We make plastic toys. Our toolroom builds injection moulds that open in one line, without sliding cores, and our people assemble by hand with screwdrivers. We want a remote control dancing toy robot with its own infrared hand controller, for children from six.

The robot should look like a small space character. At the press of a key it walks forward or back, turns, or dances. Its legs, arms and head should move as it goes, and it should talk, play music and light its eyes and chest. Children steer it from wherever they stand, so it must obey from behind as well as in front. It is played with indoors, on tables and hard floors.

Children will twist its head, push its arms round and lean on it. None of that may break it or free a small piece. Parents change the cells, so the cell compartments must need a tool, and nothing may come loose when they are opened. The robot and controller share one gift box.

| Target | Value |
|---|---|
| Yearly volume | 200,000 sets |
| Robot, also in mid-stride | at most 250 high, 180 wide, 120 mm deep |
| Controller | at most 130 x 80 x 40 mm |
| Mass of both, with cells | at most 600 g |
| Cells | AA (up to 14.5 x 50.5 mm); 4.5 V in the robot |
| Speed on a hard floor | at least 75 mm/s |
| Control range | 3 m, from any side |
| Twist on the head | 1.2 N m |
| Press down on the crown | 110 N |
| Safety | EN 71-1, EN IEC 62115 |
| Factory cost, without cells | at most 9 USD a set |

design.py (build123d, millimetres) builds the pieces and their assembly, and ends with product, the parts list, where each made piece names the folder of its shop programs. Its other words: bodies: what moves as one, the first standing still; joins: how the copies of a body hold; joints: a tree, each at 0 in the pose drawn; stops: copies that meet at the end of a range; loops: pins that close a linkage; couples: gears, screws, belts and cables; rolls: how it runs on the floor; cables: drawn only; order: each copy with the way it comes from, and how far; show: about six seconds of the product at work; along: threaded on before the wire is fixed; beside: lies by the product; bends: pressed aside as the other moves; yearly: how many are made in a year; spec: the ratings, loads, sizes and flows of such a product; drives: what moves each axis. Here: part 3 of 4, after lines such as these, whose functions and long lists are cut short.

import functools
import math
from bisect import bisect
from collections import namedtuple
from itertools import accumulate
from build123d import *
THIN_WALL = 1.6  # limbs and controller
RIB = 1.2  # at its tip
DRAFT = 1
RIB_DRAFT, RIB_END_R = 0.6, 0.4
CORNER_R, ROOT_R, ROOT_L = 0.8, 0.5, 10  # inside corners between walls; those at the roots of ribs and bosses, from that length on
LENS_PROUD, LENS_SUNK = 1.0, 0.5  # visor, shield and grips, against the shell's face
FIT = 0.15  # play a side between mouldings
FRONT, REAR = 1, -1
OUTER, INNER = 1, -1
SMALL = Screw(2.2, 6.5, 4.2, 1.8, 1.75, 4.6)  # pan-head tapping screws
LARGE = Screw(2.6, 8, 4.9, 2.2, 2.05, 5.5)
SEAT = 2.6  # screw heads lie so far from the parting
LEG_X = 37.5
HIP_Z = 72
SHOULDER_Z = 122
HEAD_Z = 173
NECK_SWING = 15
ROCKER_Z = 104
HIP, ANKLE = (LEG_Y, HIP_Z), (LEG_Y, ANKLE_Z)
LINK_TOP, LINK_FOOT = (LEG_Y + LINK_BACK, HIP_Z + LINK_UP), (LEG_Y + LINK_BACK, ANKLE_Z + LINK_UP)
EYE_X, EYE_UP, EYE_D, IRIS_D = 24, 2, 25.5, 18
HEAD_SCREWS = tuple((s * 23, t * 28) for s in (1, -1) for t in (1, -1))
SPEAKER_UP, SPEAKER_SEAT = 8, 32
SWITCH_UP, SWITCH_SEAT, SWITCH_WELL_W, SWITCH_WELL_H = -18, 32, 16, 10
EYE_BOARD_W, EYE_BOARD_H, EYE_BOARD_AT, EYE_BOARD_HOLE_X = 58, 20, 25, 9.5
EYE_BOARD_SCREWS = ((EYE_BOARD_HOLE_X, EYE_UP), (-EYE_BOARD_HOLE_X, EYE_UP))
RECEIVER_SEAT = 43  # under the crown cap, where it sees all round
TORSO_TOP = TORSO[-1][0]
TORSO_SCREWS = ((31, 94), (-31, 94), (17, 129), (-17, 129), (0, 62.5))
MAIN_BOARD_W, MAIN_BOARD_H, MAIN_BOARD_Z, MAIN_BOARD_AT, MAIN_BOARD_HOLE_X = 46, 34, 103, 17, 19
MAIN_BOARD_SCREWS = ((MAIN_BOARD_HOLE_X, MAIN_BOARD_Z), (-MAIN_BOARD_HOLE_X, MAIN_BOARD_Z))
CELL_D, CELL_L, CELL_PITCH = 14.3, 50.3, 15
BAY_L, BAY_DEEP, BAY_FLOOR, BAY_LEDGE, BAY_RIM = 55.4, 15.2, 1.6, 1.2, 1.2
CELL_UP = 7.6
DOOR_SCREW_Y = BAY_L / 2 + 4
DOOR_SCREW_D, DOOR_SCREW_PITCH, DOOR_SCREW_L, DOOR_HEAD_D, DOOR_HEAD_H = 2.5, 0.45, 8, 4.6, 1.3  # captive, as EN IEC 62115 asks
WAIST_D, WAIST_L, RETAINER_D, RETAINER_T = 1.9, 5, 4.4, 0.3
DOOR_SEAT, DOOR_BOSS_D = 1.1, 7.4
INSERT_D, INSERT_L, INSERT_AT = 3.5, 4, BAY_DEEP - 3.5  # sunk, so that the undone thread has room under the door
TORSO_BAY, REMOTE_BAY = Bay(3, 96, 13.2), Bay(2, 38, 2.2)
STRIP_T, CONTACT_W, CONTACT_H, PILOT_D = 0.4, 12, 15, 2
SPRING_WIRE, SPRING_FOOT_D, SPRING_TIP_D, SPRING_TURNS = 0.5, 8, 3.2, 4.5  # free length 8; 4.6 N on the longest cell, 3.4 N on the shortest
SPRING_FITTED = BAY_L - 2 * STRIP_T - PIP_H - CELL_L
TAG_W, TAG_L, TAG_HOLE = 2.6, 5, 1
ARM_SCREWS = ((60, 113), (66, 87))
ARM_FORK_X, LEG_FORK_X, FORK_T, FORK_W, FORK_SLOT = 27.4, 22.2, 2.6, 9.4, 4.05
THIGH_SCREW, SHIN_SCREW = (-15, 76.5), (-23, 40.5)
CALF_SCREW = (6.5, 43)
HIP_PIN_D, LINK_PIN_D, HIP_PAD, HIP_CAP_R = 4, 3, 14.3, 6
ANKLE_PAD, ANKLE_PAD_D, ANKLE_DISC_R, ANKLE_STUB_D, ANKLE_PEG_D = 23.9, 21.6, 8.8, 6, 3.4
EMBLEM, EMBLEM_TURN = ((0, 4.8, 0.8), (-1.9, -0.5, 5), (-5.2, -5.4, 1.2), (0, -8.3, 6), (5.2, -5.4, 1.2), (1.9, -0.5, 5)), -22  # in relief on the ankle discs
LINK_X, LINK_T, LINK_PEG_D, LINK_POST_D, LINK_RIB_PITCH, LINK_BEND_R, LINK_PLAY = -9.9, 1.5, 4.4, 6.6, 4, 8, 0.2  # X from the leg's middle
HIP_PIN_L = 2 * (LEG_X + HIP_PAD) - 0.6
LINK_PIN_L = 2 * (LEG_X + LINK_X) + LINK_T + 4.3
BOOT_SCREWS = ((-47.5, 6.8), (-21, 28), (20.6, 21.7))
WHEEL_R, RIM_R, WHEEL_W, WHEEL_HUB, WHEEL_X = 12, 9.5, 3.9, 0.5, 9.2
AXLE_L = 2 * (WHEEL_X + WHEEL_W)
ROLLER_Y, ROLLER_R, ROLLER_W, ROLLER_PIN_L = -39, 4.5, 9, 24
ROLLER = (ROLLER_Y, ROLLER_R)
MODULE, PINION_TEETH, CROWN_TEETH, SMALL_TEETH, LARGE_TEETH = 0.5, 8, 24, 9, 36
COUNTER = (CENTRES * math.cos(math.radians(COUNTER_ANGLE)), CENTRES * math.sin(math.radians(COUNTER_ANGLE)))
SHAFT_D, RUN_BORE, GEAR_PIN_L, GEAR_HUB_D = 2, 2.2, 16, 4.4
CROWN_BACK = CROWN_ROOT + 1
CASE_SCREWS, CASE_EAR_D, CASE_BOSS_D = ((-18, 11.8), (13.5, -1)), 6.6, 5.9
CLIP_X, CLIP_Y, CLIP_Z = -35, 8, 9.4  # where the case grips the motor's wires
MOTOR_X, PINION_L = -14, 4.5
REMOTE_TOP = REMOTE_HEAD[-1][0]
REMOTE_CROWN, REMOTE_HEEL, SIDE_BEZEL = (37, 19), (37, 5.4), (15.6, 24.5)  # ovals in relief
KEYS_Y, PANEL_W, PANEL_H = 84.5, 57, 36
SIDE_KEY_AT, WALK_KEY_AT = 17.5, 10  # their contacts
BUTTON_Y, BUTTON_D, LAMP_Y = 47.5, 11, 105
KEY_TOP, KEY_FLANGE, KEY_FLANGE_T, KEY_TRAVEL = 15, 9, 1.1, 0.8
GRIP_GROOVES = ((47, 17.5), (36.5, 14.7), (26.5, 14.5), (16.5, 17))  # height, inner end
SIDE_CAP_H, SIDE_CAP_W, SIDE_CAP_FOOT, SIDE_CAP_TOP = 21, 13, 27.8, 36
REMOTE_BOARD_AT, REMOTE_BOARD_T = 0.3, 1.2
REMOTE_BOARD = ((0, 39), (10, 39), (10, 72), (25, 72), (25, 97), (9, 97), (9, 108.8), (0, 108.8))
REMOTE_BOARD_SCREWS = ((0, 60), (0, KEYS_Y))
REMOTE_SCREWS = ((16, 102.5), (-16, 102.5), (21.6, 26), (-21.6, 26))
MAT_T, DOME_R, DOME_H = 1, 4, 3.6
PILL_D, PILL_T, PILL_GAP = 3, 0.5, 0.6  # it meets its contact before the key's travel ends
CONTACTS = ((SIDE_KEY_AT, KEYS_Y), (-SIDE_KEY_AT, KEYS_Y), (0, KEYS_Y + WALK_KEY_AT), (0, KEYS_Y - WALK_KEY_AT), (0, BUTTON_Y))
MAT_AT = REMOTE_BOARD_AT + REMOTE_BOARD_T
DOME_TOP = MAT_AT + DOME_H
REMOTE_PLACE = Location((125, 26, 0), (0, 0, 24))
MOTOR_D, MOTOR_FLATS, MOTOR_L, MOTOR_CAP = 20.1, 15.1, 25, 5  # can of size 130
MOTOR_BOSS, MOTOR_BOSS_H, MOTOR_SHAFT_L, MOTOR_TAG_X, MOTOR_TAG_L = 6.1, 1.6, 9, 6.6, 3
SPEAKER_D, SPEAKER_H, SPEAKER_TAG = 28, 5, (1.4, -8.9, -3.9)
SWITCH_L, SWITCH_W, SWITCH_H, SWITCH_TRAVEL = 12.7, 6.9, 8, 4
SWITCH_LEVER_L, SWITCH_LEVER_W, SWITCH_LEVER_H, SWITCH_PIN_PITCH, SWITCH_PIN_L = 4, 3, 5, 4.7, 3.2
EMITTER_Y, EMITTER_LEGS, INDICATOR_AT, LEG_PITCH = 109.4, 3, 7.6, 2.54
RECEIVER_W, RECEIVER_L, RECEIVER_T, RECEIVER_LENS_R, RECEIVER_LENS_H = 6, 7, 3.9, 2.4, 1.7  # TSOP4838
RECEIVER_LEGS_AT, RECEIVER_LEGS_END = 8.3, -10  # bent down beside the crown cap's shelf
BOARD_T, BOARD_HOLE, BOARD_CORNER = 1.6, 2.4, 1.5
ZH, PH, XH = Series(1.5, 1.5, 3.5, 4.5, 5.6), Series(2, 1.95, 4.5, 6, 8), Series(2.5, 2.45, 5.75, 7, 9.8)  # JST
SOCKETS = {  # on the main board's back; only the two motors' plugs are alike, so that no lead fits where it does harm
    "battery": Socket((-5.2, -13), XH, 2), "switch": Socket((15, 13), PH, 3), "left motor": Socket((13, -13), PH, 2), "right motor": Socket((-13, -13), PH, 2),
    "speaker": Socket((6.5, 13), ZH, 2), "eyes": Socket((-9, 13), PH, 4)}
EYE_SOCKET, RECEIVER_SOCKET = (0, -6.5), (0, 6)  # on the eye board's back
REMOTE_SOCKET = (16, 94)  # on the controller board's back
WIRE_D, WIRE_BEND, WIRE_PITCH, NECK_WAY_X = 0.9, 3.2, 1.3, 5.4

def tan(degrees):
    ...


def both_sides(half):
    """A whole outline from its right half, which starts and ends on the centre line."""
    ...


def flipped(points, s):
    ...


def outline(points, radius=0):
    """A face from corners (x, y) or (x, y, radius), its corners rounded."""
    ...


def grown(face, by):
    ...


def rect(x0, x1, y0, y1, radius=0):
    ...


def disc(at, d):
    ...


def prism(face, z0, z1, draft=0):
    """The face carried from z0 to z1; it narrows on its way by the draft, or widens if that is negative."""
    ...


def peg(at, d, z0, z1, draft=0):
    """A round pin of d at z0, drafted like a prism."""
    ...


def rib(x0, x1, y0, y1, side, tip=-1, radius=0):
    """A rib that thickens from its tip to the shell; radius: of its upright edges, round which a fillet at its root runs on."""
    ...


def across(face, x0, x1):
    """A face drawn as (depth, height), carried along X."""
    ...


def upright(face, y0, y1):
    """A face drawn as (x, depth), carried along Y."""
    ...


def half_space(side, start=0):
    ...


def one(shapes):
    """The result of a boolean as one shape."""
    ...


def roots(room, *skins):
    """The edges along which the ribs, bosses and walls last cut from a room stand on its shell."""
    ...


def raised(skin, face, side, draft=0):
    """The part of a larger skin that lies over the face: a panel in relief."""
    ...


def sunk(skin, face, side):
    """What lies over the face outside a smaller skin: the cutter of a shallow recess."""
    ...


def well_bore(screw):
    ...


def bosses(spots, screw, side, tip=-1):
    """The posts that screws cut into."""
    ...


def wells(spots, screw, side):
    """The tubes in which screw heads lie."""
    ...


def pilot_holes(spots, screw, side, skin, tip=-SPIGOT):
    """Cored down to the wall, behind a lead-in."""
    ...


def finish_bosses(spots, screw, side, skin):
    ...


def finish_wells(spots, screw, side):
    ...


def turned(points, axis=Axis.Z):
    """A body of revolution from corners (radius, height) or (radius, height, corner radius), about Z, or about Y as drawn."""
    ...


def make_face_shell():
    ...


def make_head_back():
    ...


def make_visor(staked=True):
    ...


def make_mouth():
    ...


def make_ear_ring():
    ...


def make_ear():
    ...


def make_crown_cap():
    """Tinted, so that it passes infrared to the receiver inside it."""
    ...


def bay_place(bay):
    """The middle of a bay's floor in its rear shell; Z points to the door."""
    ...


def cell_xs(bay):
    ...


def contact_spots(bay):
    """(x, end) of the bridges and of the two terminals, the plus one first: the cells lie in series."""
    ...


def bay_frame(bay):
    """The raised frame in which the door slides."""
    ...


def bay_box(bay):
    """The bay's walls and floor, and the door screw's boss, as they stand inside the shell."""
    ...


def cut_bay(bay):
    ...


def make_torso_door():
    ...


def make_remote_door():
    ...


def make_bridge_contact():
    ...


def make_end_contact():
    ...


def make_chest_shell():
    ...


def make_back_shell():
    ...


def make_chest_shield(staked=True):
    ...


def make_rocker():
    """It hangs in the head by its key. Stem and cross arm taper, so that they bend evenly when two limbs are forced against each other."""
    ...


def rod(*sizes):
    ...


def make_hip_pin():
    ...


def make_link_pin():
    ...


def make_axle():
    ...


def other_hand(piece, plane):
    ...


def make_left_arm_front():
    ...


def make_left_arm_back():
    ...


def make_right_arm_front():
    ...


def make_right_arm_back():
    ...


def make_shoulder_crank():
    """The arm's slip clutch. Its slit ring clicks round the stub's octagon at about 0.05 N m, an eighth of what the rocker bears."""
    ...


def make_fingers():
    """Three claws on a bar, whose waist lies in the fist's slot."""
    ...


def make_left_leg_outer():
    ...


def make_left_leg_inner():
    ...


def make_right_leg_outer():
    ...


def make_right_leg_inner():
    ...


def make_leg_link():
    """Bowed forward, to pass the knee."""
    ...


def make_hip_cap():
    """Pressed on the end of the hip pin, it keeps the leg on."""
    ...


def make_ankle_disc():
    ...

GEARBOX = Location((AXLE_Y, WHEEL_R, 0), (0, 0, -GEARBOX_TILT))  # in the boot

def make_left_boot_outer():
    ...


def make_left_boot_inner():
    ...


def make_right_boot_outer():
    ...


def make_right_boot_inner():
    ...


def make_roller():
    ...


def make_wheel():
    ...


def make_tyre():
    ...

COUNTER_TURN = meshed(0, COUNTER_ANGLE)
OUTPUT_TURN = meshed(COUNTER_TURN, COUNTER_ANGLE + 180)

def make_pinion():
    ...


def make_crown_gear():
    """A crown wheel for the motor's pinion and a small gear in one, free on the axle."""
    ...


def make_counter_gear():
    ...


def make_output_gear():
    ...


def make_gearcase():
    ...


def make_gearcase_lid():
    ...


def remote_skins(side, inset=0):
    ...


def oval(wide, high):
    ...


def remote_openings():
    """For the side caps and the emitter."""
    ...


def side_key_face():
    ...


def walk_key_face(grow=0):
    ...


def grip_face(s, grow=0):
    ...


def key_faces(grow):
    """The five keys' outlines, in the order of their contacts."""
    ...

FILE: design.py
def remote_half(side, outside, inside):
    with BuildPart() as room:
        for part in remote_skins(side, THIN_WALL):
            add(part)
        add(inside, mode=Mode.SUBTRACT)
        if side == REAR:
            fillet(roots(room, *remote_skins(side, THIN_WALL)), ROOT_R)
    with BuildPart() as half:
        for part in remote_skins(side):
            add(part)
        add(one(remote_skins(side, -0.4)[1] & upright(oval(*REMOTE_CROWN), LAMP_Y, REMOTE_TOP + 2)))
        for s in (1, -1):
            add(one(remote_skins(side, -0.4)[1] & across(oval(*SIDE_BEZEL).translate((0, KEYS_Y)), s * 20, s * 40)))
        for shape, mode in outside:
            add(shape, mode=mode)
        add(room.part, mode=Mode.SUBTRACT)
        add(remote_openings(), mode=Mode.SUBTRACT)
    return half.part


def make_remote_front():
    handle, head = remote_skins(FRONT)
    panel = raised(remote_skins(FRONT, -0.4)[1], rect(-PANEL_W / 2, PANEL_W / 2, KEYS_Y - PANEL_H / 2, KEYS_Y + PANEL_H / 2, PANEL_H / 2), FRONT)
    beds = [sunk(remote_skins(FRONT, LENS_SUNK)[0], grip_face(s, FIT), FRONT) for s in (1, -1)]
    heel = one(sunk(remote_skins(FRONT, LENS_SUNK)[0], oval(*REMOTE_HEEL), FRONT) & half_space(FRONT, 4))
    guides = [prism(face, KEY_FLANGE, 20, -DRAFT) for face in key_faces(2)]
    with BuildPart() as shell:
        add(remote_half(FRONT, [(panel, Mode.ADD), ([*beds, heel], Mode.SUBTRACT)], [*bosses(REMOTE_SCREWS, SMALL, FRONT), *bosses(REMOTE_BOARD_SCREWS, SMALL, FRONT, MAT_AT), *guides]))
        add([prism(face, KEY_FLANGE - 1, 20, DRAFT) for face in key_faces(0.25)], mode=Mode.SUBTRACT)
        add(peg((0, LAMP_Y), 3.2, 5, 20), mode=Mode.SUBTRACT)
        finish_bosses(REMOTE_SCREWS[:2], SMALL, FRONT, head)
        finish_bosses(REMOTE_SCREWS[2:], SMALL, FRONT, remote_skins(FRONT, LENS_SUNK)[0])
        pilot_holes(REMOTE_BOARD_SCREWS[:1], SMALL, FRONT, handle, MAT_AT)
        pilot_holes(REMOTE_BOARD_SCREWS[1:], SMALL, FRONT, head, MAT_AT)
    return shell.part


def make_remote_back():
    backing = [rib(s * (SIDE_CAP_FOOT - 0.2 - RIB), s * (SIDE_CAP_FOOT - 0.2), KEYS_Y - 8, KEYS_Y + 8, REAR, radius=RIB_END_R) for s in (1, -1)]
    backing += [rib(s * (SIDE_KEY_AT + 1), s * (SIDE_CAP_FOOT - RIB), KEYS_Y - RIB / 2, KEYS_Y + RIB / 2, REAR, radius=RIB_END_R) for s in (1, -1)]  # under the board, at the turn keys
    with BuildPart() as shell:
        add(remote_half(REAR, [(bay_frame(REMOTE_BAY), Mode.ADD)], [*wells(REMOTE_SCREWS, SMALL, REAR), *bay_box(REMOTE_BAY), *backing]))
        cut_bay(REMOTE_BAY)
        add(peg(REMOTE_BOARD_SCREWS[0], well_bore(SMALL), 0, -REMOTE_BAY.floor - 0.5), mode=Mode.SUBTRACT)  # room for the board's screw
        finish_wells(REMOTE_SCREWS, SMALL, REAR)
    return shell.part


@functools.cache
def make_right_grip():
    with BuildPart() as grip:
        add(raised(remote_skins(FRONT, -LENS_PROUD)[0], grip_face(1), FRONT))
        add([sunk(remote_skins(FRONT, -LENS_PROUD + 0.55)[0], rect(x, 35, y - 1.8, y + 1.8, 1.7), FRONT) & half_space(FRONT, -0.1) for y, x in GRIP_GROOVES], mode=Mode.SUBTRACT)
        add(remote_skins(FRONT, LENS_SUNK - 0.04)[0], mode=Mode.SUBTRACT)
    return grip.part


def make_left_grip():
    return other_hand(make_right_grip(), Plane.YZ)


def make_side_cap():
    with BuildPart() as cap:
        with BuildSketch(Plane.XY.offset(SIDE_CAP_FOOT)):  # flange
            Ellipse(SIDE_CAP_W / 2 + 1, SIDE_CAP_H / 2 + 1)
        extrude(amount=1)
        for steps, mode in ((((SIDE_CAP_FOOT + 0.5, 0), (32.6, 0.1), (34.4, 3.6)), Mode.ADD), (((34, 4.2), (SIDE_CAP_TOP, 4.6)), Mode.ADD), (((SIDE_CAP_FOOT - 0.1, 1.3), (32, 1.4), (33.2, 4.4)), Mode.SUBTRACT)):
            for height, less in steps:
                with BuildSketch(Plane.XY.offset(height)):
                    Ellipse(SIDE_CAP_W / 2 - less * (0.7 if less > 2 else 1), SIDE_CAP_H / 2 - less * (1.15 if less > 2 else 1))
            loft(ruled=True, mode=mode)
    return cap.part


def key(face, flange, hollow, at, arrow):
    """A hollow key on a flange, with a stem that stands on its dome of the mat."""
    foot = KEY_FLANGE - KEY_FLANGE_T
    with BuildPart() as cap:
        add(prism(face, foot, KEY_TOP, DRAFT))
        add(prism(flange, foot, KEY_FLANGE))
        add(prism(hollow, foot - 0.1, KEY_TOP - THIN_WALL, DRAFT), mode=Mode.SUBTRACT)
        add(peg(at, 2.4, DOME_TOP, KEY_TOP - 1, -DRAFT))
        if arrow is not None:
            shape = outline(((-4, -1.5), (0.3, -1.5), (0.3, -3.2), (4, 0), (0.3, 3.2), (0.3, 1.5), (-4, 1.5)))
            add(prism(Location((*at, 0), (0, 0, arrow)) * (shape if arrow == 0 else shape.scale(0.7)), KEY_TOP - 0.3, KEY_TOP + 1), mode=Mode.SUBTRACT)
    return cap.part


def make_turn_key():
    face = side_key_face()
    return key(face, grown(face, 1), grown(face, -1.2), (SIDE_KEY_AT, 0), 0)


def make_walk_key():
    return key(walk_key_face(), walk_key_face(1), walk_key_face(-1.2), (0, WALK_KEY_AT), 90)


def make_dance_button():
    return key(disc((0, 0), BUTTON_D), disc((0, 0), BUTTON_D + 2), disc((0, 0), BUTTON_D - 2.4), (0, 0), None)


def make_key_mat():
    """Silicone, moulded over five carbon pills; each dome springs its key back, and its pill closes the contact under it."""
    with BuildPart() as mat:
        with BuildSketch(Plane.XY.offset(MAT_AT)):
            add(outline(both_sides(((0, 41.5), (6, 41.5), (6, 77), (23.5, 77), (23.5, 92), (6, 92), (6, 100.5), (0, 100.5))), 2))
            with Locations(*REMOTE_BOARD_SCREWS):
                Circle(SMALL.boss / 2 + 0.15, mode=Mode.SUBTRACT)
        extrude(amount=MAT_T, dir=(0, 0, 1))
        with Locations(*[(*at, MAT_AT) for at in CONTACTS]):
            add(turned(((0, 0.5), (DOME_R + 0.3, 0.5), (DOME_R + 0.3, MAT_T), (2.5, DOME_H - 0.9), (2.4, DOME_H), (0, DOME_H))))
            add(turned(((0, -0.1), (DOME_R - 0.4, -0.1), (DOME_R - 0.45, 0.75), (1.95, DOME_H - 1.3), (1.9, KEY_TRAVEL), (PILL_D / 2, KEY_TRAVEL),
                        (PILL_D / 2, PILL_GAP + PILL_T), (0, PILL_GAP + PILL_T))), mode=Mode.SUBTRACT)
    return mat.part


# ---------------------------------------------------------------- boards

def board(face, thickness, holes, leads=()):
    with BuildPart() as laminate:
        with BuildSketch():
            add(face)
            with Locations(*holes):
                Circle(BOARD_HOLE / 2, mode=Mode.SUBTRACT)
            for at in leads:
                add(disc(at, 0.9), mode=Mode.SUBTRACT)
        extrude(amount=thickness, dir=(0, 0, 1))
    return laminate.part


def make_main_board():
    return board(rect(-MAIN_BOARD_W / 2, MAIN_BOARD_W / 2, -MAIN_BOARD_H / 2, MAIN_BOARD_H / 2, BOARD_CORNER), BOARD_T, [(x, y - MAIN_BOARD_Z) for x, y in MAIN_BOARD_SCREWS])


def make_eye_board():
    return board(rect(-EYE_BOARD_W / 2, EYE_BOARD_W / 2, -EYE_BOARD_H / 2, EYE_BOARD_H / 2, BOARD_CORNER), BOARD_T, [(x, y - EYE_UP) for x, y in EYE_BOARD_SCREWS])


def make_remote_board():
    return board(outline(both_sides(REMOTE_BOARD), BOARD_CORNER), REMOTE_BOARD_T, REMOTE_BOARD_SCREWS, [(s * LEG_PITCH / 2, LAMP_Y) for s in (1, -1)])


# ---------------------------------------------------------------- bought parts

def tapping_screw(screw):
    r, head = screw.d / 2, screw.head / 2
    with BuildPart() as part:
        with BuildSketch(Plane.XZ):
            add(outline(((0, -screw.length), (0.2, -screw.length), (r, 0.8 * screw.d - screw.length), (r, 0), (head, 0), (head, screw.head_h, 0.8), (0, screw.head_h))))
        revolve(axis=Axis.Z)
        with BuildSketch(Plane.XY.offset(screw.head_h)):  # cross recess
            Rectangle(screw.d, 0.6)
            Rectangle(0.6, screw.d)
        extrude(amount=-1, mode=Mode.SUBTRACT)
    return part.part


def make_small_screw():
    return tapping_screw(SMALL)


def make_large_screw():
    return tapping_screw(LARGE)


def make_door_screw():
    """The retainer clips on its waist, under the door, and its thread doesn't pass back through it."""
    r, head = DOOR_SCREW_D / 2, DOOR_HEAD_D / 2
    with BuildPart() as screw:
        with BuildSketch(Plane.XZ):
            add(outline(((0, -DOOR_SCREW_L), (r - 0.3, -DOOR_SCREW_L), (r, 0.3 - DOOR_SCREW_L), (r, -WAIST_L), (WAIST_D / 2, -WAIST_L), (WAIST_D / 2, 0), (head, 0), (head, DOOR_HEAD_H, 0.8), (0, DOOR_HEAD_H))))
        revolve(axis=Axis.Z)
        with BuildSketch(Plane.XY.offset(DOOR_HEAD_H)):  # cross recess
            Rectangle(DOOR_SCREW_D, 0.6)
            Rectangle(0.6, DOOR_SCREW_D)
        extrude(amount=-0.9, mode=Mode.SUBTRACT)
    return screw.part


def tube(d, bore, z0, z1):
    with BuildPart() as part:
        with BuildSketch(Plane.XY.offset(z0)):
            Circle(d / 2)
            Circle(bore / 2, mode=Mode.SUBTRACT)
        extrude(amount=z1 - z0)
    return part.part


def make_screw_retainer():
    return tube(RETAINER_D, WAIST_D - 0.05, 0, RETAINER_T)


def make_door_insert():
    return tube(INSERT_D, DOOR_SCREW_D, -INSERT_L, 0)


def make_carbon_pill():
    with BuildPart() as pill:
        Cylinder(PILL_D / 2, PILL_T, align=(Align.CENTER, Align.CENTER, Align.MIN))
    return pill.part


def make_contact_spring():
    """Conical, so that its turns nest, with half a turn flat at each end; as fitted."""
    rise, steps = SPRING_FITTED - SPRING_WIRE + 0.03, round(12 * SPRING_TURNS)
    radius = lambda turn: (SPRING_FOOT_D + (SPRING_TIP_D - SPRING_FOOT_D) * turn / SPRING_TURNS) / 2
    height = lambda turn: SPRING_WIRE / 2 + rise * min(max((turn - 0.5) / (SPRING_TURNS - 1), 0), 1)
    with BuildPart() as spring:
        with BuildLine() as coil:
            Spline(*(Vector(radius(k / 12), 0, height(k / 12)).rotate(Axis.Z, 30 * k) for k in range(steps + 1)))
        with BuildSketch(Plane(coil.line @ 0, z_dir=coil.line % 0)):
            Circle(SPRING_WIRE / 2)
        sweep(is_frenet=True)
    return spring.part


def make_gear_pin():
    return rod(SHAFT_D, GEAR_PIN_L)


def make_roller_pin():
    return rod(SHAFT_D, ROLLER_PIN_L)


def make_cell():
    with BuildPart() as cell:
        Cylinder(CELL_D / 2, CELL_L - 1.2, align=(Align.CENTER, Align.CENTER, Align.MIN))
        chamfer(cell.edges().filter_by(GeomType.CIRCLE), 0.4)
        Cylinder(2.55, CELL_L, align=(Align.CENTER, Align.CENTER, Align.MIN))
    return cell.part


def make_motor():
    with BuildPart() as motor:
        for less, start, length in ((0, 0, MOTOR_L - MOTOR_CAP), (1, MOTOR_L - MOTOR_CAP, MOTOR_CAP)):  # can, end cap
            with BuildSketch(Plane.XY.offset(-start)):
                Circle((MOTOR_D - less) / 2)
                Rectangle(MOTOR_D + 1, MOTOR_FLATS - less, mode=Mode.INTERSECT)
            extrude(amount=-length)
        fillet(motor.faces().sort_by(Axis.Z)[-1].edges(), 0.9)
        add([peg((0, 0), MOTOR_BOSS, 0, MOTOR_BOSS_H), peg((0, 0), MOTOR_BOSS, -MOTOR_L, -MOTOR_L - 1.5)])
        add(peg((0, 0), SHAFT_D + 0.04, -2.6, 3), mode=Mode.SUBTRACT)
        with Locations(*[(s * MOTOR_TAG_X, 0, -MOTOR_L - MOTOR_TAG_L / 2) for s in (1, -1)]):
            Box(0.4, 2, MOTOR_TAG_L)
    return motor.part


def make_motor_shaft():
    with BuildPart() as shaft:
        add(peg((0, 0), SHAFT_D, -2.5, MOTOR_SHAFT_L))
        chamfer(shaft.edges().group_by(Axis.Z)[-1], 0.2)
    return shaft.part


def make_speaker():
    with BuildPart() as speaker:
        with BuildSketch(Plane.XZ):  # rim, basket and magnet behind; cone and dome in front
            r = SPEAKER_D / 2
            Polygon((0, -SPEAKER_H), (6.7, -SPEAKER_H), (6.7, -3.1), (11.4, -3.1), (11.7, -1.1), (r, -1.1), (r, 0), (12, 0), (12, -0.4), (9.2, -0.4), (4.9, -1.7), (0, -0.6), align=None)
        revolve(axis=Axis.Z)
        with Locations((0, SPEAKER_TAG[1], -3.5)):
            Box(5.2, 3.6, 0.8)  # tag board
    return speaker.part


def make_power_switch():
    with BuildPart() as body:
        Box(SWITCH_L, SWITCH_W, SWITCH_H, align=(Align.CENTER, Align.CENTER, Align.MAX))
        Box(SWITCH_LEVER_L + SWITCH_TRAVEL + 0.1, SWITCH_LEVER_W + 0.2, 2, mode=Mode.SUBTRACT)
        with Locations(*[(k * SWITCH_PIN_PITCH, 0, -SWITCH_H - SWITCH_PIN_L / 2) for k in (-1, 0, 1)]):
            Box(1.2, 0.4, SWITCH_PIN_L)
    return body.part


def make_switch_lever():
    with BuildPart() as lever:
        with Locations((-SWITCH_TRAVEL / 2, 0, -0.95)):
            Box(SWITCH_LEVER_L, SWITCH_LEVER_W, SWITCH_LEVER_H + 0.95, align=(Align.CENTER, Align.CENTER, Align.MIN))
    return lever.part


def lamp(d, height, legs):
    with BuildPart() as led:
        with BuildSketch(Plane.XZ):
            add(outline(((0, 0), (d / 2 + 0.4, 0), (d / 2 + 0.4, 1), (d / 2, 1), (d / 2, height - d / 2), (0, height - d / 2))))
        revolve(axis=Axis.Z)
        with Locations((0, 0, height - d / 2)):
            Sphere(d / 2 - 0.01)
        with Locations((LEG_PITCH / 2, 0, -legs / 2), (-LEG_PITCH / 2, 0, -legs / 2)):
            Box(0.5, 0.5, legs)
    return led.part


def make_emitter():
    return lamp(5, 8.6, EMITTER_LEGS)


def make_indicator():
    return lamp(3, 5.2, INDICATOR_AT + 0.5)

def make_receiver():
    """Its lens is on Z and looks up; its legs are output, ground and supply."""
    start, leg_z = -RECEIVER_W / 2, 1 - RECEIVER_T
    with BuildPart() as receiver:
        with Locations((0, 0, RECEIVER_LENS_H - RECEIVER_LENS_R)):
            Sphere(RECEIVER_LENS_R)
        add(prism(rect(start, start + RECEIVER_L, start, -start), -RECEIVER_T, 0))
        for y in (-LEG_PITCH, 0, LEG_PITCH):
            add(prism(rect(0, RECEIVER_LEGS_AT + 0.25, y - 0.25, y + 0.25), leg_z - 0.25, leg_z + 0.25))
            add(prism(rect(RECEIVER_LEGS_AT - 0.25, RECEIVER_LEGS_AT + 0.25, y - 0.25, y + 0.25), RECEIVER_LEGS_END, leg_z))
    return receiver.part


def connector(series, ways):
    """A JST socket with its plug in it."""
    length = series.pitch * (ways - 1) + 2 * series.end
    with BuildPart() as pair:
        Box(length, series.wide, series.high, align=(Align.CENTER, Align.CENTER, Align.MIN))
        Box(length - 0.1, series.wide - 0.5, series.mated, align=(Align.CENTER, Align.CENTER, Align.MIN))
        with Locations((0, series.wide / 2, series.high - 1.5)):
            Box(1, 0.6, 3)  # key
    return pair.part


def make_two_way_plug():
    return connector(PH, 2)


def make_three_way_plug():
    return connector(PH, 3)


def make_four_way_plug():
    return connector(PH, 4)


def make_battery_plug():
    return connector(XH, 2)


def make_speaker_plug():
    return connector(ZH, 2)


# ---------------------------------------------------------------- places

LEFT, RIGHT = 1, -1
HANDS = (LEFT, RIGHT)
OVER = Rot(180, 0, 0)
BODY = Location(Plane.XZ)  # torso and arms
HEAD = Pos(0, 0, HEAD_Z) * BODY
LEG = {s: Pos(s * LEG_X, 0, 0) * Location(Plane.YZ) for s in HANDS}
BOX = {s: LEG[s] * GEARBOX for s in HANDS}
MOTOR = Location(Plane((MOTOR_X, 0, 0), x_dir=(0, 0, 1), z_dir=(1, 0, 0)))  # in the gearbox
REMOTE = REMOTE_PLACE * BODY
SPEAKER = HEAD * Pos(0, SPEAKER_UP, -SPEAKER_SEAT) * OVER
SWITCH = HEAD * Pos(0, SWITCH_UP, -SWITCH_SEAT) * OVER
RECEIVER = Pos(0, 0, HEAD_Z + RECEIVER_SEAT)
BAYS = {TORSO_BAY: BODY * bay_place(TORSO_BAY), REMOTE_BAY: REMOTE * bay_place(REMOTE_BAY)}
MAIN_BOARD = BODY * Pos(0, MAIN_BOARD_Z, MAIN_BOARD_AT)
PLUGS = {name: MAIN_BOARD * Pos(*socket.at) * OVER for name, socket in SOCKETS.items()}
EYE_BOARD = HEAD * Pos(0, EYE_UP, EYE_BOARD_AT)
REMOTE_PCB = REMOTE * Pos(0, 0, REMOTE_BOARD_AT)


def facing(at, side, depth):
    """At that depth on that side of a parting, its Z pointing away from it."""
    return Pos(*at, side * depth) * (Rot() if side > 0 else OVER)


def cell_places(bay, before=0):
    """At the minus poles, or so far before them. Head to tail; the plus pole lies on the pip of the next cell's bridge."""
    return [BAYS[bay] * Pos(x, 0, CELL_UP) * Rot(-90 * (-1) ** k, 0, 0) * Pos(0, 0, STRIP_T + SPRING_FITTED - BAY_L / 2 - before) for k, x in enumerate(cell_xs(bay))]


def contact_places(bay, kind):
    return [BAYS[bay] * Location(Plane((x, s * BAY_L / 2, 0), x_dir=(s, 0, 0), z_dir=(0, -s, 0))) for x, s in contact_spots(bay)[kind]]


if __name__ == "__main__":
    small_screw, large_screw, ear, ear_ring, fingers = make_small_screw(), make_large_screw(), make_ear(), make_ear_ring(), make_fingers()
    link, hip_cap, ankle_disc, roller, roller_pin = make_leg_link(), make_hip_cap(), make_ankle_disc(), make_roller(), make_roller_pin()
    gearcase, lid, motor, motor_shaft, pinion = make_gearcase(), make_gearcase_lid(), make_motor(), make_motor_shaft(), make_pinion()
    crown, counter, output, gear_pin, axle = make_crown_gear(), make_counter_gear(), make_output_gear(), make_gear_pin(), make_axle()
    wheel, tyre, cell, bridge, terminal = make_wheel(), make_tyre(), make_cell(), make_bridge_contact(), make_end_contact()
    plug, middle_plug, wide_plug = make_two_way_plug(), make_three_way_plug(), make_four_way_plug()
    side_cap, turn_key, walk_key = make_side_cap(), make_turn_key(), make_walk_key()
    crank, contact_spring, pill = make_shoulder_crank(), make_contact_spring(), make_carbon_pill()
    door_screw, retainer, door_insert = make_door_screw(), make_screw_retainer(), make_door_insert()
    assembly = Compound(children=[
        BODY * make_chest_shell(),  # Chest shell-1
        BODY * make_back_shell(),  # Back shell-1
        BODY * make_chest_shield(),  # Chest shield-1
        *[BODY * facing(at, REAR, SEAT) * large_screw for at in TORSO_SCREWS],  # Torso screw
        MAIN_BOARD * make_main_board(),  # Main board-1
        PLUGS["battery"] * make_battery_plug(),  # Battery plug-1
        PLUGS["switch"] * middle_plug,  # Three-way plug-1
        *[PLUGS[name] * plug for name in ("left motor", "right motor")],  # Two-way plug
        PLUGS["speaker"] * make_speaker_plug(),  # Speaker plug-1
        PLUGS["eyes"] * wide_plug,  # Four-way plug-1
        *[BODY * Pos(*at, MAIN_BOARD_AT) * OVER * small_screw for at in MAIN_BOARD_SCREWS],  # Board screw
        *[place * cell for bay in BAYS for place in cell_places(bay)],  # Cell
        *[place * bridge for bay in BAYS for place in contact_places(bay, 0)],  # Bridge contact
        *[place * terminal for bay in BAYS for place in contact_places(bay, 1)],  # End contact
        *[place * contact_spring for bay in BAYS for place in cell_places(bay, SPRING_FITTED)],  # Contact spring
        BAYS[TORSO_BAY] * Pos(0, 0, BAY_DEEP) * make_torso_door(),  # Cell door-1
        *[place * Pos(0, DOOR_SCREW_Y, BAY_DEEP + DOOR_SEAT) * door_screw for place in BAYS.values()],  # Door screw
        *[place * Pos(0, DOOR_SCREW_Y, INSERT_AT) * retainer for place in BAYS.values()],  # Screw retainer
        *[place * Pos(0, DOOR_SCREW_Y, INSERT_AT) * door_insert for place in BAYS.values()],  # Door insert
        Location((-HIP_PIN_L / 2, *HIP), (0, 90, 0)) * make_hip_pin(),  # Hip pin-1
        Location((-LINK_PIN_L / 2, *LINK_TOP), (0, 90, 0)) * make_link_pin(),  # Link pin-1
        *[LEG[s] * Pos(*HIP, s * (HIP_PAD + 0.15)) * Rot(0, 90 - 90 * s, 180) * hip_cap for s in HANDS],  # Hip cap
        BODY * make_rocker(),  # Rocker-1
        HEAD * make_face_shell(),  # Face shell-1
        HEAD * make_head_back(),  # Head back-1
        HEAD * make_visor(),  # Visor-1
        HEAD * make_mouth(),  # Mouth-1
        *[HEAD * Rot(0, 90 * s, 0) * ear_ring for s in HANDS],  # Ear ring
        *[HEAD * Rot(0, 90 * s, 0) * ear for s in HANDS],  # Ear
        Pos(0, 0, HEAD_Z) * make_crown_cap(),  # Crown cap-1
        RECEIVER * make_receiver(),  # Receiver-1
        *[HEAD * facing(at, REAR, SEAT) * large_screw for at in HEAD_SCREWS],  # Head screw
        EYE_BOARD * make_eye_board(),  # Eye board-1
        EYE_BOARD * Pos(*EYE_SOCKET) * OVER * wide_plug,  # Four-way plug-2
        EYE_BOARD * Pos(*RECEIVER_SOCKET) * OVER * middle_plug,  # Three-way plug-2
        *[HEAD * Pos(*at, EYE_BOARD_AT) * OVER * small_screw for at in EYE_BOARD_SCREWS],  # Board screw
        SPEAKER * make_speaker(),  # Speaker-1
        SWITCH * make_power_switch(),  # Power switch-1
        SWITCH * make_switch_lever(),  # Switch lever-1
        BODY * make_left_arm_front(),  # Left arm front-1
        BODY * make_left_arm_back(),  # Left arm back-1
        BODY * make_right_arm_front(),  # Right arm front-1
        BODY * make_right_arm_back(),  # Right arm back-1
        *[Rot(0, 0, 90 - 90 * s) * BODY * fingers for s in HANDS],  # Fingers
        *[Location(Plane.YZ.offset(s * ARM_FORK_X)) * crank for s in HANDS],  # Shoulder crank
        *[BODY * facing(at, REAR, SEAT) * small_screw for s in HANDS for at in flipped(ARM_SCREWS, s)],  # Arm screw
        LEG[LEFT] * make_left_leg_outer(),  # Left leg outer-1
        LEG[LEFT] * make_left_leg_inner(),  # Left leg inner-1
        LEG[RIGHT] * make_right_leg_outer(),  # Right leg outer-1
        LEG[RIGHT] * make_right_leg_inner(),  # Right leg inner-1
        *[LEG[s] * facing(at, s * side, SEAT) * small_screw for s in HANDS for at, side in ((THIGH_SCREW, OUTER), (CALF_SCREW, OUTER), (SHIN_SCREW, INNER))],  # Leg screw
        *[LEG[s] * Pos(*ANKLE, s * ANKLE_PAD) * Rot(0, 90 - 90 * s, s * EMBLEM_TURN) * ankle_disc for s in HANDS],  # Ankle disc
        *[LEG[s] * Pos(0, 0, s * LINK_X - LINK_T / 2) * link for s in HANDS],  # Leg link
        LEG[LEFT] * make_left_boot_outer(),  # Left boot outer-1
        LEG[LEFT] * make_left_boot_inner(),  # Left boot inner-1
        LEG[RIGHT] * make_right_boot_outer(),  # Right boot outer-1
        LEG[RIGHT] * make_right_boot_inner(),  # Right boot inner-1
        *[LEG[s] * facing(at, s * INNER, SEAT) * small_screw for s in HANDS for at in BOOT_SCREWS],  # Boot screw
        *[LEG[s] * Pos(*ROLLER) * roller for s in HANDS],  # Roller
        *[LEG[s] * Pos(*ROLLER, -ROLLER_PIN_L / 2) * roller_pin for s in HANDS],  # Roller pin
        *[BOX[s] * gearcase for s in HANDS],  # Gearcase
        *[BOX[s] * lid for s in HANDS],  # Gearcase lid
        *[BOX[s] * facing(at, OUTER, SEAT) * small_screw for s in HANDS for at in CASE_SCREWS],  # Gearcase screw
        *[BOX[s] * MOTOR * motor for s in HANDS],  # Motor
        *[BOX[s] * MOTOR * motor_shaft for s in HANDS],  # Motor shaft
        *[BOX[s] * MOTOR * Pos(0, 0, MOTOR_SHAFT_L - PINION_L + 1) * pinion for s in HANDS],  # Pinion
        *[BOX[s] * crown for s in HANDS],  # Crown gear
        *[BOX[s] * Location((*COUNTER, 0), (0, 0, COUNTER_TURN)) * counter for s in HANDS],  # Counter gear
        *[BOX[s] * Pos(*COUNTER, -GEAR_PIN_L / 2) * gear_pin for s in HANDS],  # Gear pin
        *[BOX[s] * Rot(0, 0, OUTPUT_TURN) * output for s in HANDS],  # Output gear
        *[BOX[s] * Pos(0, 0, -AXLE_L / 2) * axle for s in HANDS],  # Axle
        *[BOX[s] * facing((0, 0), side, WHEEL_X) * wheel for s in HANDS for side in (1, -1)],  # Wheel
        *[BOX[s] * facing((0, 0), side, WHEEL_X) * tyre for s in HANDS for side in (1, -1)],  # Tyre
        REMOTE * make_remote_front(),  # Controller front-1
        REMOTE * make_remote_back(),  # Controller back-1
        BAYS[REMOTE_BAY] * Pos(0, 0, BAY_DEEP) * make_remote_door(),  # Controller door-1
        *[REMOTE * facing(at, REAR, SEAT) * small_screw for at in REMOTE_SCREWS],  # Controller screw
        REMOTE * make_right_grip(),  # Right grip-1
        REMOTE * make_left_grip(),  # Left grip-1
        *[REMOTE * Pos(0, KEYS_Y) * Rot(0, 90 * s, 0) * side_cap for s in HANDS],  # Side cap
        *[REMOTE * Pos(0, KEYS_Y) * Rot(0, 0, turn) * turn_key for turn in (0, 180)],  # Turn key
        *[REMOTE * Pos(0, KEYS_Y) * Rot(0, 0, turn) * walk_key for turn in (0, 180)],  # Walk key
        REMOTE * Pos(0, BUTTON_Y) * make_dance_button(),  # Dance button-1
        REMOTE * make_key_mat(),  # Key mat-1
        *[REMOTE * Pos(*at, MAT_AT + PILL_GAP) * pill for at in CONTACTS],  # Carbon pill
        REMOTE_PCB * make_remote_board(),  # Controller board-1
        REMOTE_PCB * Pos(*REMOTE_SOCKET) * OVER * plug,  # Two-way plug-3
        *[REMOTE_PCB * Pos(*at) * OVER * small_screw for at in REMOTE_BOARD_SCREWS],  # Board screw
        REMOTE * Pos(0, EMITTER_Y) * Rot(-90, 0, 0) * make_emitter(),  # Emitter-1
        REMOTE * Pos(0, LAMP_Y, INDICATOR_AT) * make_indicator(),  # Indicator-1
    ])


# ---------------------------------------------------------------- product

def copies(name, *numbers):
    return [f"{name}-{n}" for n in numbers]


def spot(place, x=0, y=0, z=0):
    return [round(v, 3) for v in (place * Pos(x, y, z)).position]


def way(place, x=0, y=0, z=0):
    return [round(b - a, 4) for a, b in zip(place.position, (place * Pos(x, y, z)).position)]


def put(names, side=None, travel=40):
    names = [names] if isinstance(names, str) else names
    return {"put": names, "from": side, "travel": travel} if side else {"put": names}


def moulded(folder, finish, material="ABS", **more):
    return {"folder": folder, "material": material, "finish": finish, **more}


WHITE, GREEN, GREY, DARK, SILVER, NATURAL = "white plastic", "#8fcb14 plastic", "#8e9094 plastic", "#4b4c50 plastic", "#a9abb0 plastic", "#f1efe6 plastic"
X, Y, Z = [1, 0, 0], [0, 1, 0], [0, 0, 1]
BACKWARD, FORWARD = [0, 1, 0], [0, -1, 0]
KEY_IN, KEY_OUT = way(REMOTE, z=-1), way(REMOTE, z=1)
KEYS = {"right key": "Turn key-1", "left key": "Turn key-2", "forward key": "Walk key-1", "back key": "Walk key-2", "dance button": "Dance button-1"}
MOTOR_NAME, SWITCH_NAME = "small brushed DC motor 130, 6 V, 9100 rpm, knurled shaft", "slide switch SPDT, 12.7 x 6.9, 4 mm travel, lever 5, 3 A"

pieces = {
    **{name: moulded(name.lower().replace(" ", "_"), WHITE) for name in (
        "Chest shell", "Back shell", "Cell door", "Face shell", "Head back", "Left arm front", "Left arm back", "Right arm front", "Right arm back",
        "Left leg outer", "Left leg inner", "Right leg outer", "Right leg inner", "Left boot outer", "Right boot outer",
        "Controller front", "Controller back", "Controller door")},
    **{name: moulded(name.lower().replace(" ", "_"), WHITE, "polycarbonate (PC)") for name in ("Left boot inner", "Right boot inner")},  # for the link's post
    "Visor": moulded("visor", "#8fcb14 translucent plastic", set=True),
    "Chest shield": moulded("chest_shield", "#a5d21a translucent plastic", set=True),
    "Ear": moulded("ear", GREEN),
    "Crown cap": moulded("crown_cap", "#8fcb14 translucent plastic"),
    "Ear ring": moulded("ear_ring", GREY),
    "Mouth": moulded("mouth", GREY),
    "Fingers": moulded("fingers", GREY),
    "Hip cap": moulded("hip_cap", GREY),
    "Ankle disc": moulded("ankle_disc", GREY),
    "Right grip": moulded("right_grip", DARK),
    "Left grip": moulded("left_grip", DARK),
    "Side cap": moulded("side_cap", DARK),
    "Turn key": moulded("turn_key", SILVER),
    "Walk key": moulded("walk_key", SILVER),
    "Dance button": moulded("dance_button", SILVER),
    "Gearcase": moulded("gearcase", "black plastic", "PA6"),
    "Gearcase lid": moulded("gearcase_lid", "black plastic", "PA6"),
    "Wheel": moulded("wheel", WHITE),
    "Tyre": moulded("tyre", "grey rubber", "TPE"),
    "Key mat": moulded("key_mat", "light grey rubber", "silicone"),
    "Pinion": moulded("pinion", NATURAL, "PA6"),
    "Crown gear": moulded("crown_gear", NATURAL, "acetal (POM)"),
    "Counter gear": moulded("counter_gear", NATURAL, "PA6"),
    "Output gear": moulded("output_gear", NATURAL, "acetal (POM)"),
    "Roller": moulded("roller", NATURAL, "acetal (POM)"),
    "Leg link": {"folder": "leg_link", "material": "structural steel S355", "finish": "zinc steel"},
    "Rocker": moulded("rocker", NATURAL, "acetal (POM)"),
    "Shoulder crank": moulded("shoulder_crank", NATURAL, "acetal (POM)"),
    "Axle": {"folder": "axle", "material": "cold-heading steel C10C", "finish": "nickel"},
    **{name: {"folder": name.lower().replace(" ", "_"), "material": "bolt steel 23MnB4", "finish": "nickel"} for name in ("Hip pin", "Link pin")},
    **{name: {"folder": name.lower().replace(" ", "_"), "material": "steel DC01", "finish": "nickel"} for name in ("Bridge contact", "End contact")},
    **{name: {"folder": name.lower().replace(" ", "_"), "material": "FR4", "finish": "green"} for name in ("Main board", "Eye board", "Controller board")},
    **{name: {"bought": "TAPPING 2.6x8"} for name in ("Torso screw", "Head screw")},
    **{name: {"bought": "TAPPING 2.2x6.5"} for name in ("Arm screw", "Leg screw", "Boot screw", "Gearcase screw", "Board screw", "Controller screw")},
    "Door screw": {"bought": "captive screw M2.5 x 8, low pan head, waisted", "material": "steel", "finish": "nickel", "grams": 0.35,
                   "threads": [{"male": True, "d": DOOR_SCREW_D, "pitch": DOOR_SCREW_PITCH, "from": [0, 0, -WAIST_L], "to": [0, 0, -DOOR_SCREW_L]}]},
    "Screw retainer": {"bought": "push-on retaining clip for M2.5 captive screws, 4.4 x 0.3", "material": "stainless spring steel 301", "finish": "steel", "grams": 0.03, "flexible": True},
    "Door insert": {"bought": "INSERT M2.5x4"},
    "Contact spring": {"bought": "conical contact spring, wire 0.5, 8.5 to 3.7 across, free length 8, nickel plated", "material": "spring steel", "finish": "nickel", "grams": 0.11, "flexible": True},
    "Carbon pill": {"bought": "conductive carbon pill for keypads, 3 x 0.5, under 100 ohm", "material": "silicone", "finish": "black rubber", "grams": 0.005},
    "Gear pin": {"bought": "ISO2338 2x16"},
    "Roller pin": {"bought": "ISO2338 2x24"},
    "Cell": {"bought": "CELL AA", "grams": 23},
    "Motor": {"bought": MOTOR_NAME, "material": "steel", "finish": "zinc steel", "grams": 16.6},
    "Motor shaft": {"bought": MOTOR_NAME, "material": "steel", "finish": "steel", "grams": 0.3},
    "Speaker": {"bought": "loudspeaker 28 mm with film cone, 8 ohm, 0.25 W", "material": "zinc steel", "finish": "zinc steel", "grams": 5.5},
    "Power switch": {"bought": SWITCH_NAME, "material": "zinc steel", "finish": "zinc steel", "grams": 1.5},
    "Switch lever": {"bought": SWITCH_NAME, "material": "pom", "finish": "black plastic", "grams": 0.3},
    "Two-way plug": {"bought": "JST PH connector, 2 ways, socket and plug, 2 A", "material": "PA6", "finish": NATURAL, "grams": 0.25},
    "Three-way plug": {"bought": "JST PH connector, 3 ways, socket and plug, 2 A", "material": "PA6", "finish": NATURAL, "grams": 0.35},
    "Four-way plug": {"bought": "JST PH connector, 4 ways, socket and plug, 2 A", "material": "PA6", "finish": NATURAL, "grams": 0.45},
    "Battery plug": {"bought": "JST XH connector, 2 ways, socket and plug, 3 A", "material": "PA6", "finish": NATURAL, "grams": 0.45},
    "Speaker plug": {"bought": "JST ZH connector, 2 ways, socket and plug, 1 A", "material": "PA6", "finish": NATURAL, "grams": 0.12},
    "Receiver": {"bought": "infrared receiver TSOP4838, 38 kHz, 2.5 to 5.5 V, 1 mA", "material": "epoxy", "finish": "black plastic", "grams": 0.4},
    "Emitter": {"bought": "infrared LED 5 mm, 940 nm, 100 mA", "material": "epoxy", "finish": "#55575c plastic", "grams": 0.3},
    "Indicator": {"bought": "red LED 3 mm, 20 mA", "material": "epoxy", "finish": "#e0301a plastic", "grams": 0.15},
}
bodies = {
    "torso": ["Chest shell-1"],
    "head": ["Face shell-1", "Head back-1", "Visor-1", "Mouth-1", *copies("Ear", 1, 2), *copies("Ear ring", 1, 2), "Crown cap-1", *copies("Head screw", 1, 2, 3, 4),
             "Receiver-1", "Eye board-1", "Four-way plug-2", "Three-way plug-2", *copies("Board screw", 3, 4), "Speaker-1", "Power switch-1", "Rocker-1"],
    "switch lever": ["Switch lever-1"],
    **{name: [copy] for name, copy in KEYS.items()},
}
joints = [
    {"name": "neck", "type": "hinge", "on": "torso", "moves": "head", "at": [0, 0, TORSO_TOP], "axis": Z, "range": [-NECK_SWING, NECK_SWING], "holds_by": "load"},  # the two boots' thrust turns it through legs and rocker, and their gearing holds it
    {"name": "power", "type": "slide", "on": "head", "moves": "switch lever", "at": spot(SWITCH), "axis": X, "range": [0, SWITCH_TRAVEL]},
    *({"name": name, "type": "slide", "on": "torso", "moves": name, "at": spot(REMOTE, *at, KEY_TOP), "axis": KEY_IN, "range": [0, KEY_TRAVEL]} for name, at in zip(KEYS, CONTACTS)),
]
SPRING_PLATES = ("End contact-2", *copies("Bridge contact", 1, 2), "End contact-4", "Bridge contact-3")  # at each cell's minus pole
PILLS = copies("Carbon pill", *range(1, len(CONTACTS) + 1))
MAIN_PLUGS = ["Battery plug-1", "Three-way plug-1", *copies("Two-way plug", 1, 2), "Speaker plug-1", "Four-way plug-1"]
joins = [
    ["Visor-1", "Face shell-1", "stake"], ["Chest shield-1", "Chest shell-1", "stake"],
    ["Mouth-1", "Face shell-1", "glue"], ["Speaker-1", "Head back-1", "glue"], ["Power switch-1", "Head back-1", "glue"],
    ["Right grip-1", "Controller front-1", "glue"], ["Left grip-1", "Controller front-1", "glue"],
    *([copy, "Main board-1", "solder"] for copy in MAIN_PLUGS),
    ["Four-way plug-2", "Eye board-1", "solder"], ["Emitter-1", "Controller board-1", "solder"], ["Indicator-1", "Controller board-1", "solder"],
    ["Three-way plug-2", "Eye board-1", "solder"], ["Two-way plug-3", "Controller board-1", "solder"], ["Receiver-1", "Crown cap-1", "glue"],
    ["Door insert-1", "Back shell-1", "press"], ["Door insert-2", "Controller back-1", "press"], *([f"Screw retainer-{n}", f"Door screw-{n}", "clamp"] for n in (1, 2)),
    *([f"Contact spring-{n}", plate, "solder"] for n, plate in enumerate(SPRING_PLATES, 1)),
    *(["Key mat-1", pill, "overmould"] for pill in PILLS),
]
BALL_IN = ARM_FORK_X * (1 - math.cos(math.radians(NECK_SWING)))  # how far the rocker's ball draws in, and down, in the arm's fork
BALL_DOWN = math.hypot(SHOULDER_Z - ROCKER_Z, ARM_FORK_X * math.sin(math.radians(NECK_SWING))) - (SHOULDER_Z - ROCKER_Z)
STRIDE = math.degrees(math.atan2(LEG_FORK_X * math.sin(math.radians(NECK_SWING)), ROCKER_Z - HIP_Z))
loops, couples, drives, wheels, limbs_built = [], [], [], [], []
for n, s, hand in ((1, LEFT, "left"), (2, RIGHT, "right")):
    Hand, x, out, inward = hand.title(), s * LEG_X, [s, 0, 0], [-s, 0, 0]
    pair = lambda name: copies(name, 2 * n - 1, 2 * n)
    trio = lambda name: copies(name, 3 * n - 2, 3 * n - 1, 3 * n)
    bodies |= {
        f"{hand} arm": [f"{Hand} arm front-1", f"{Hand} arm back-1", f"Fingers-{n}", *pair("Arm screw"), f"Shoulder crank-{n}"],
        f"{hand} leg": [f"{Hand} leg outer-1", f"{Hand} leg inner-1", f"Ankle disc-{n}", *trio("Leg screw")],
        f"{hand} link": [f"Leg link-{n}"],
        f"{hand} boot": [f"{Hand} boot outer-1", f"{Hand} boot inner-1", *trio("Boot screw"), *pair("Gearcase screw"), *(f"{name}-{n}" for name in ("Gearcase", "Gearcase lid", "Motor", "Gear pin", "Roller pin"))],
        f"{hand} wheels": [f"Axle-{n}", f"Output gear-{n}", *pair("Wheel"), *pair("Tyre")],
        f"{hand} counter gear": [f"Counter gear-{n}"],
        f"{hand} crown gear": [f"Crown gear-{n}"],
        f"{hand} rotor": [f"Motor shaft-{n}", f"Pinion-{n}"],
        f"{hand} roller": [f"Roller-{n}"],
    }
    hinge = lambda name, on, moves, at, axis=X, **more: {"name": f"{hand} {name}", "type": "hinge", "on": on, "moves": f"{hand} {moves}", "at": at, "axis": axis, **more}
    boot = f"{hand} boot"
    joints += [  # the neck's range sets the others': shoulder 21.5, hip, link and ankle 10.2 each way
        hinge("shoulder", "torso", "arm", [s * ARM_FORK_X, 0, SHOULDER_Z]),
        hinge("hip", "torso", "leg", [x, *HIP]),
        hinge("ankle", f"{hand} leg", "boot", [x, *ANKLE]),
        hinge("link", "torso", "link", [x + s * LINK_X, *LINK_TOP]),
        hinge("drive", boot, "wheels", spot(BOX[s])),
        hinge("counter gear", boot, "counter gear", spot(BOX[s], *COUNTER)),
        hinge("crown gear", boot, "crown gear", spot(BOX[s], z=CROWN_BACK)),
        hinge("rotor", boot, "rotor", spot(BOX[s] * MOTOR), way(BOX[s], x=1)),
        hinge("roller", boot, "roller", [x, *ROLLER]),
    ]
    loops += [
        {"between": [f"{hand} link", boot], "at": [x + s * LINK_X, *LINK_FOOT], "axis": X},
        {"between": [f"{hand} arm", "head"], "type": "slot", "at": [s * ARM_FORK_X, 0, ROCKER_Z], "axis": X, "along": [s * BALL_IN, 0, BALL_DOWN]},
    ]
    couples += [
        {"follows": f"{hand} hip", "drive": "neck", "ratio": -s * STRIDE / NECK_SWING, "between": [f"{Hand} leg inner-1", "Rocker-1"]},
        {"follows": f"{hand} counter gear", "drive": f"{hand} drive", "ratio": -LARGE_TEETH / SMALL_TEETH, "between": [f"Counter gear-{n}", f"Output gear-{n}"]},
        {"follows": f"{hand} crown gear", "drive": f"{hand} counter gear", "ratio": -LARGE_TEETH / SMALL_TEETH, "between": [f"Crown gear-{n}", f"Counter gear-{n}"]},
        {"follows": f"{hand} rotor", "drive": f"{hand} crown gear", "ratio": CROWN_TEETH / PINION_TEETH, "between": [f"Pinion-{n}", f"Crown gear-{n}"]},
    ]
    # 0.74 mN m at 3400 rpm and 1.5 mN m stalled on 4.5 V, through 48 : 1 at 65 %; the speed is that without load, and half of it at the rated torque
    drives.append({"joint": f"{hand} drive", "by": [f"Motor-{n}", f"Motor shaft-{n}"], "rated": 0.023, "peak": 0.046, "speed": 840})
    wheels += [[f"{hand} drive", *pair("Tyre")], [f"{hand} roller", f"Roller-{n}"]]
    joins += [
        [f"Pinion-{n}", f"Motor shaft-{n}", "press"], [f"Output gear-{n}", f"Axle-{n}", "press"],
        *([wheel, f"Axle-{n}", "press"] for wheel in pair("Wheel")), *([tyre, wheel, "press"] for tyre, wheel in zip(pair("Tyre"), pair("Wheel"))),
        [f"Ankle disc-{n}", f"{Hand} leg outer-1", "glue"], [f"Hip cap-{n}", "Hip pin-1", "press"],
    ]
    limbs_built += [
        {"group": f"{hand} motor", "steps": [put([f"Motor-{n}", f"Motor shaft-{n}"]), put(f"Pinion-{n}", way(BOX[s], x=1), 10)]},
        {"group": f"{hand} axle", "steps": [put(f"Axle-{n}"), put(f"Output gear-{n}", [-1, 0, 0], 20)]},
        {"group": f"{hand} gearbox", "steps": [
            put(f"Gearcase-{n}"), *(put(name, X) for name in (f"Gear pin-{n}", f"@{hand} axle", f"@{hand} motor", f"Crown gear-{n}", f"Counter gear-{n}", f"Gearcase lid-{n}", pair("Gearcase screw"))),
            *(put(f"{name}-{2 * n - k}", [side, 0, 0], 12) for k, side in ((1, 1), (0, -1)) for name in ("Wheel", "Tyre"))]},
        {"group": boot, "steps": [
            put(f"{Hand} boot inner-1"), *(put(name, out, 50) for name in (f"Leg link-{n}", f"Roller pin-{n}", f"Roller-{n}", f"@{hand} gearbox", f"{Hand} boot outer-1")), put(trio("Boot screw"), inward)]},
        {"group": f"{hand} leg", "steps": [
            put(f"{Hand} leg inner-1"), *(put(name, out, 60) for name in (f"@{boot}", f"{Hand} leg outer-1", trio("Leg screw")[:2])), put(trio("Leg screw")[2], inward), put(f"Ankle disc-{n}", out, 10)]},
        {"group": f"{hand} arm", "steps": [put(f"{Hand} arm front-1"), *(put(name, BACKWARD) for name in (f"Fingers-{n}", f"{Hand} arm back-1", pair("Arm screw"))), put(f"Shoulder crank-{n}", inward, 10)]},
    ]


def wire(colour, *corners):
    """A wire along corners (body, x, y, z), each of them rounded."""
    points, through = [Vector(c[1:]) for c in corners], []
    ways = [(b - a).normalized() for a, b in zip(points, points[1:])]
    note = lambda body, at, heading: through.append([body, [round(v, 2) for v in at], [round(v, 3) for v in heading]])
    note(corners[0][0], points[0], ways[0])
    for (body, *_), at, come, go in zip(corners[1:], points[1:], ways, ways[1:]):
        reach = max(WIRE_BEND * tan(come.get_angle(go) / 2), 1)
        note(body, at - come * reach, come)
        note(body, at + go * reach, go)
    note(corners[-1][0], points[-1], ways[-1])
    return {"d": WIRE_D, "finish": f"{colour} rubber", "through": through}


def plug_way(name, k):
    """Where way k of a plug takes its wire."""
    _, series, ways = SOCKETS[name]
    return spot(PLUGS[name], (k - (ways - 1) / 2) * series.pitch, 0, series.mated)


def tag_spot(bay, k, beyond=0):
    """The eye of a bay's plus (0) or minus (1) terminal."""
    return spot(contact_places(bay, 1)[k], 0, -TAG_L + TAG_W / 2 - beyond, STRIP_T / 2)


def motor_wire(s, hand, k, colour):
    """From the motor's tag through the gearcase's clip, up the leg before the hip pin, and round behind the fork."""
    boot, leg = f"{hand} boot", f"{hand} leg"
    x, y, z = plug_way(f"{hand} motor", k if s == LEFT else 1 - k)
    t, tag = s * (2 * k - 1), MOTOR_X - MOTOR_L - MOTOR_TAG_L + 0.5
    return wire(colour, (boot, *spot(BOX[s], tag, 0.5, t * MOTOR_TAG_X)), (boot, *spot(BOX[s], tag - 2, CLIP_Y, t * CLIP_Z)), (boot, *spot(BOX[s], -21.3, CLIP_Y, t * CLIP_Z)),
                (boot, *spot(LEG[s], -13, 35, t * 4)), (leg, *spot(LEG[s], -4 + k, 50, s * (1.3 * k - 2))), (leg, *spot(LEG[s], -10.3, 72, s * (1.3 * k - 4.5))),
                (leg, *spot(LEG[s], -4, 84 + 1.2 * k, s * (1.3 * k - 6.5))), ("torso", s * 28.5, 9.3, 88 + 1.2 * k), ("torso", x, 10, z + 3.5 + 1.2 * k), ("torso", x, 0, z), ("torso", x, y, z))


def head_wire(colour, start, side, lane, end, heading):
    """From a plug up through the neck, in the web's slot on that side, to a terminal that it meets along Y."""
    (x, y, z), (u, v, w), at = start, end, (side * NECK_WAY_X, (lane - 1.5) * WIRE_PITCH)
    return wire(colour, ("torso", x, y, z), ("torso", x, at[1] - 1, z), ("torso", *at, 126), ("head", *at, 132), ("head", *at, 144), ("head", u, v - heading * 8, w), ("head", u, v, w))


def torso_cell_wire(k, colour):
    """It hangs in a loop in the belly, and so reaches its socket while the back is held 80 off."""
    (x, y, z), lane = plug_way("battery", k), 3 - WIRE_PITCH * k
    tag = u, _, w = tag_spot(TORSO_BAY, k)
    start = [(u, 10, w + 8), (10, 10, 97), (-9.6, 7, 97)] if k else [(-9.6, 8.5, w - 4.5), (-9.6, 9, 97)]
    loop = [(-9.6, lane, 86), (-14.5, lane, 78), (-14.5, lane, 63.5), (-7.5, lane, 63.5), (-7.5, lane, 80), (x, 0, z), (x, y, z)]
    return wire(colour, *(("torso", *p) for p in (tag, *start, *loop)))


def remote_cell_wire(k, colour):
    """It lies in a bow in the handle, and so reaches its socket while the back lies beside the front."""
    (x, y), lane = REMOTE_SOCKET, WIRE_PITCH * k
    x += (k - 0.5) * PH.pitch
    bow = [(CELL_PITCH * (k - 0.5), 14, 6), (-14 + lane, 20, 6), (-14 + lane, 35 - lane, 6), (13 + lane, 35 - lane, 6), (15 + lane, 58, 3), (19 + lane, 67.5, 2), (19 + lane, 70, -6), (x, 82, -11.5), (x, y, -11.5)]
    return wire(colour, *(("torso", *p) for p in (tag_spot(REMOTE_BAY, k), *(spot(REMOTE, *p) for p in bow), spot(REMOTE_PCB, x, y, -PH.mated))))


def receiver_wire(k, colour):
    """From a leg of the receiver down to its plug on the eye board."""
    u, v, w = spot(RECEIVER, RECEIVER_LEGS_AT, (k - 1) * LEG_PITCH, RECEIVER_LEGS_END + 0.5)
    x, y, z = spot(EYE_BOARD, (k - 1) * PH.pitch, RECEIVER_SOCKET[1], -PH.mated)
    return wire(colour, *(("head", *p) for p in ((u, v, w), (u, v, w - 10), (x, v - 4, z), (x, y, z))))


# Rails. Robot: 4.5 V from three AA cells, 1 A at most, through a resettable fuse and a reverse guard on the main board, then the slide switch.
# Controller: 3 V, 60 mA, from two AA cells of its own, through a fuse and a guard likewise.
# Left and right motor (0.38 A stalled): a bridge of four MOSFETs each (4 A), by two wires down each leg. Speaker: a voice chip and its transistor, by two wires through the neck.
# Switch: two wires through the neck. Eye lamps (a MOSFET) and infrared receiver: four wires through the neck (supply, ground, lamps, signal). Chest lamp: on the main board.
# The receiver, under the crown cap, has three wires to its filter on the eye board. The bridges ramp the motors over a quarter of a second, so that the toes stay down.
# In a walk they keep both boots going forward, and slow each in turn from 88 to 62 mm/s.
# There are no brakes, encoders or stop button: the chips' programs, which are not part of this design, stop the motors when the key is let go. All wires are 28 AWG
cables = [
    *(motor_wire(s, hand, k, colour) for s, hand in ((LEFT, "left"), (RIGHT, "right")) for k, colour in enumerate(("black", "blue"))),
    *(lead(k, colour) for lead in (torso_cell_wire, remote_cell_wire) for k, colour in enumerate(("red", "black"))),
    *(receiver_wire(k, colour) for k, colour in enumerate(("white", "black", "red"))),
    *(head_wire("red", plug_way("switch", k), 1, 2 + k, spot(SWITCH, k * SWITCH_PIN_PITCH, 0, -SWITCH_H - SWITCH_PIN_L + 0.5), 1) for k in (0, 1)),
    *(head_wire("yellow", plug_way("speaker", k), 1, k, spot(SPEAKER, (2 * k - 1) * SPEAKER_TAG[0], *SPEAKER_TAG[1:]), 1) for k in (0, 1)),
    *(head_wire(colour, plug_way("eyes", k), -1, 3 - k, spot(EYE_BOARD, (k - 1.5) * PH.pitch, EYE_SOCKET[1], -PH.mated), -1) for k, colour in enumerate(("red", "black", "green", "white"))),
]
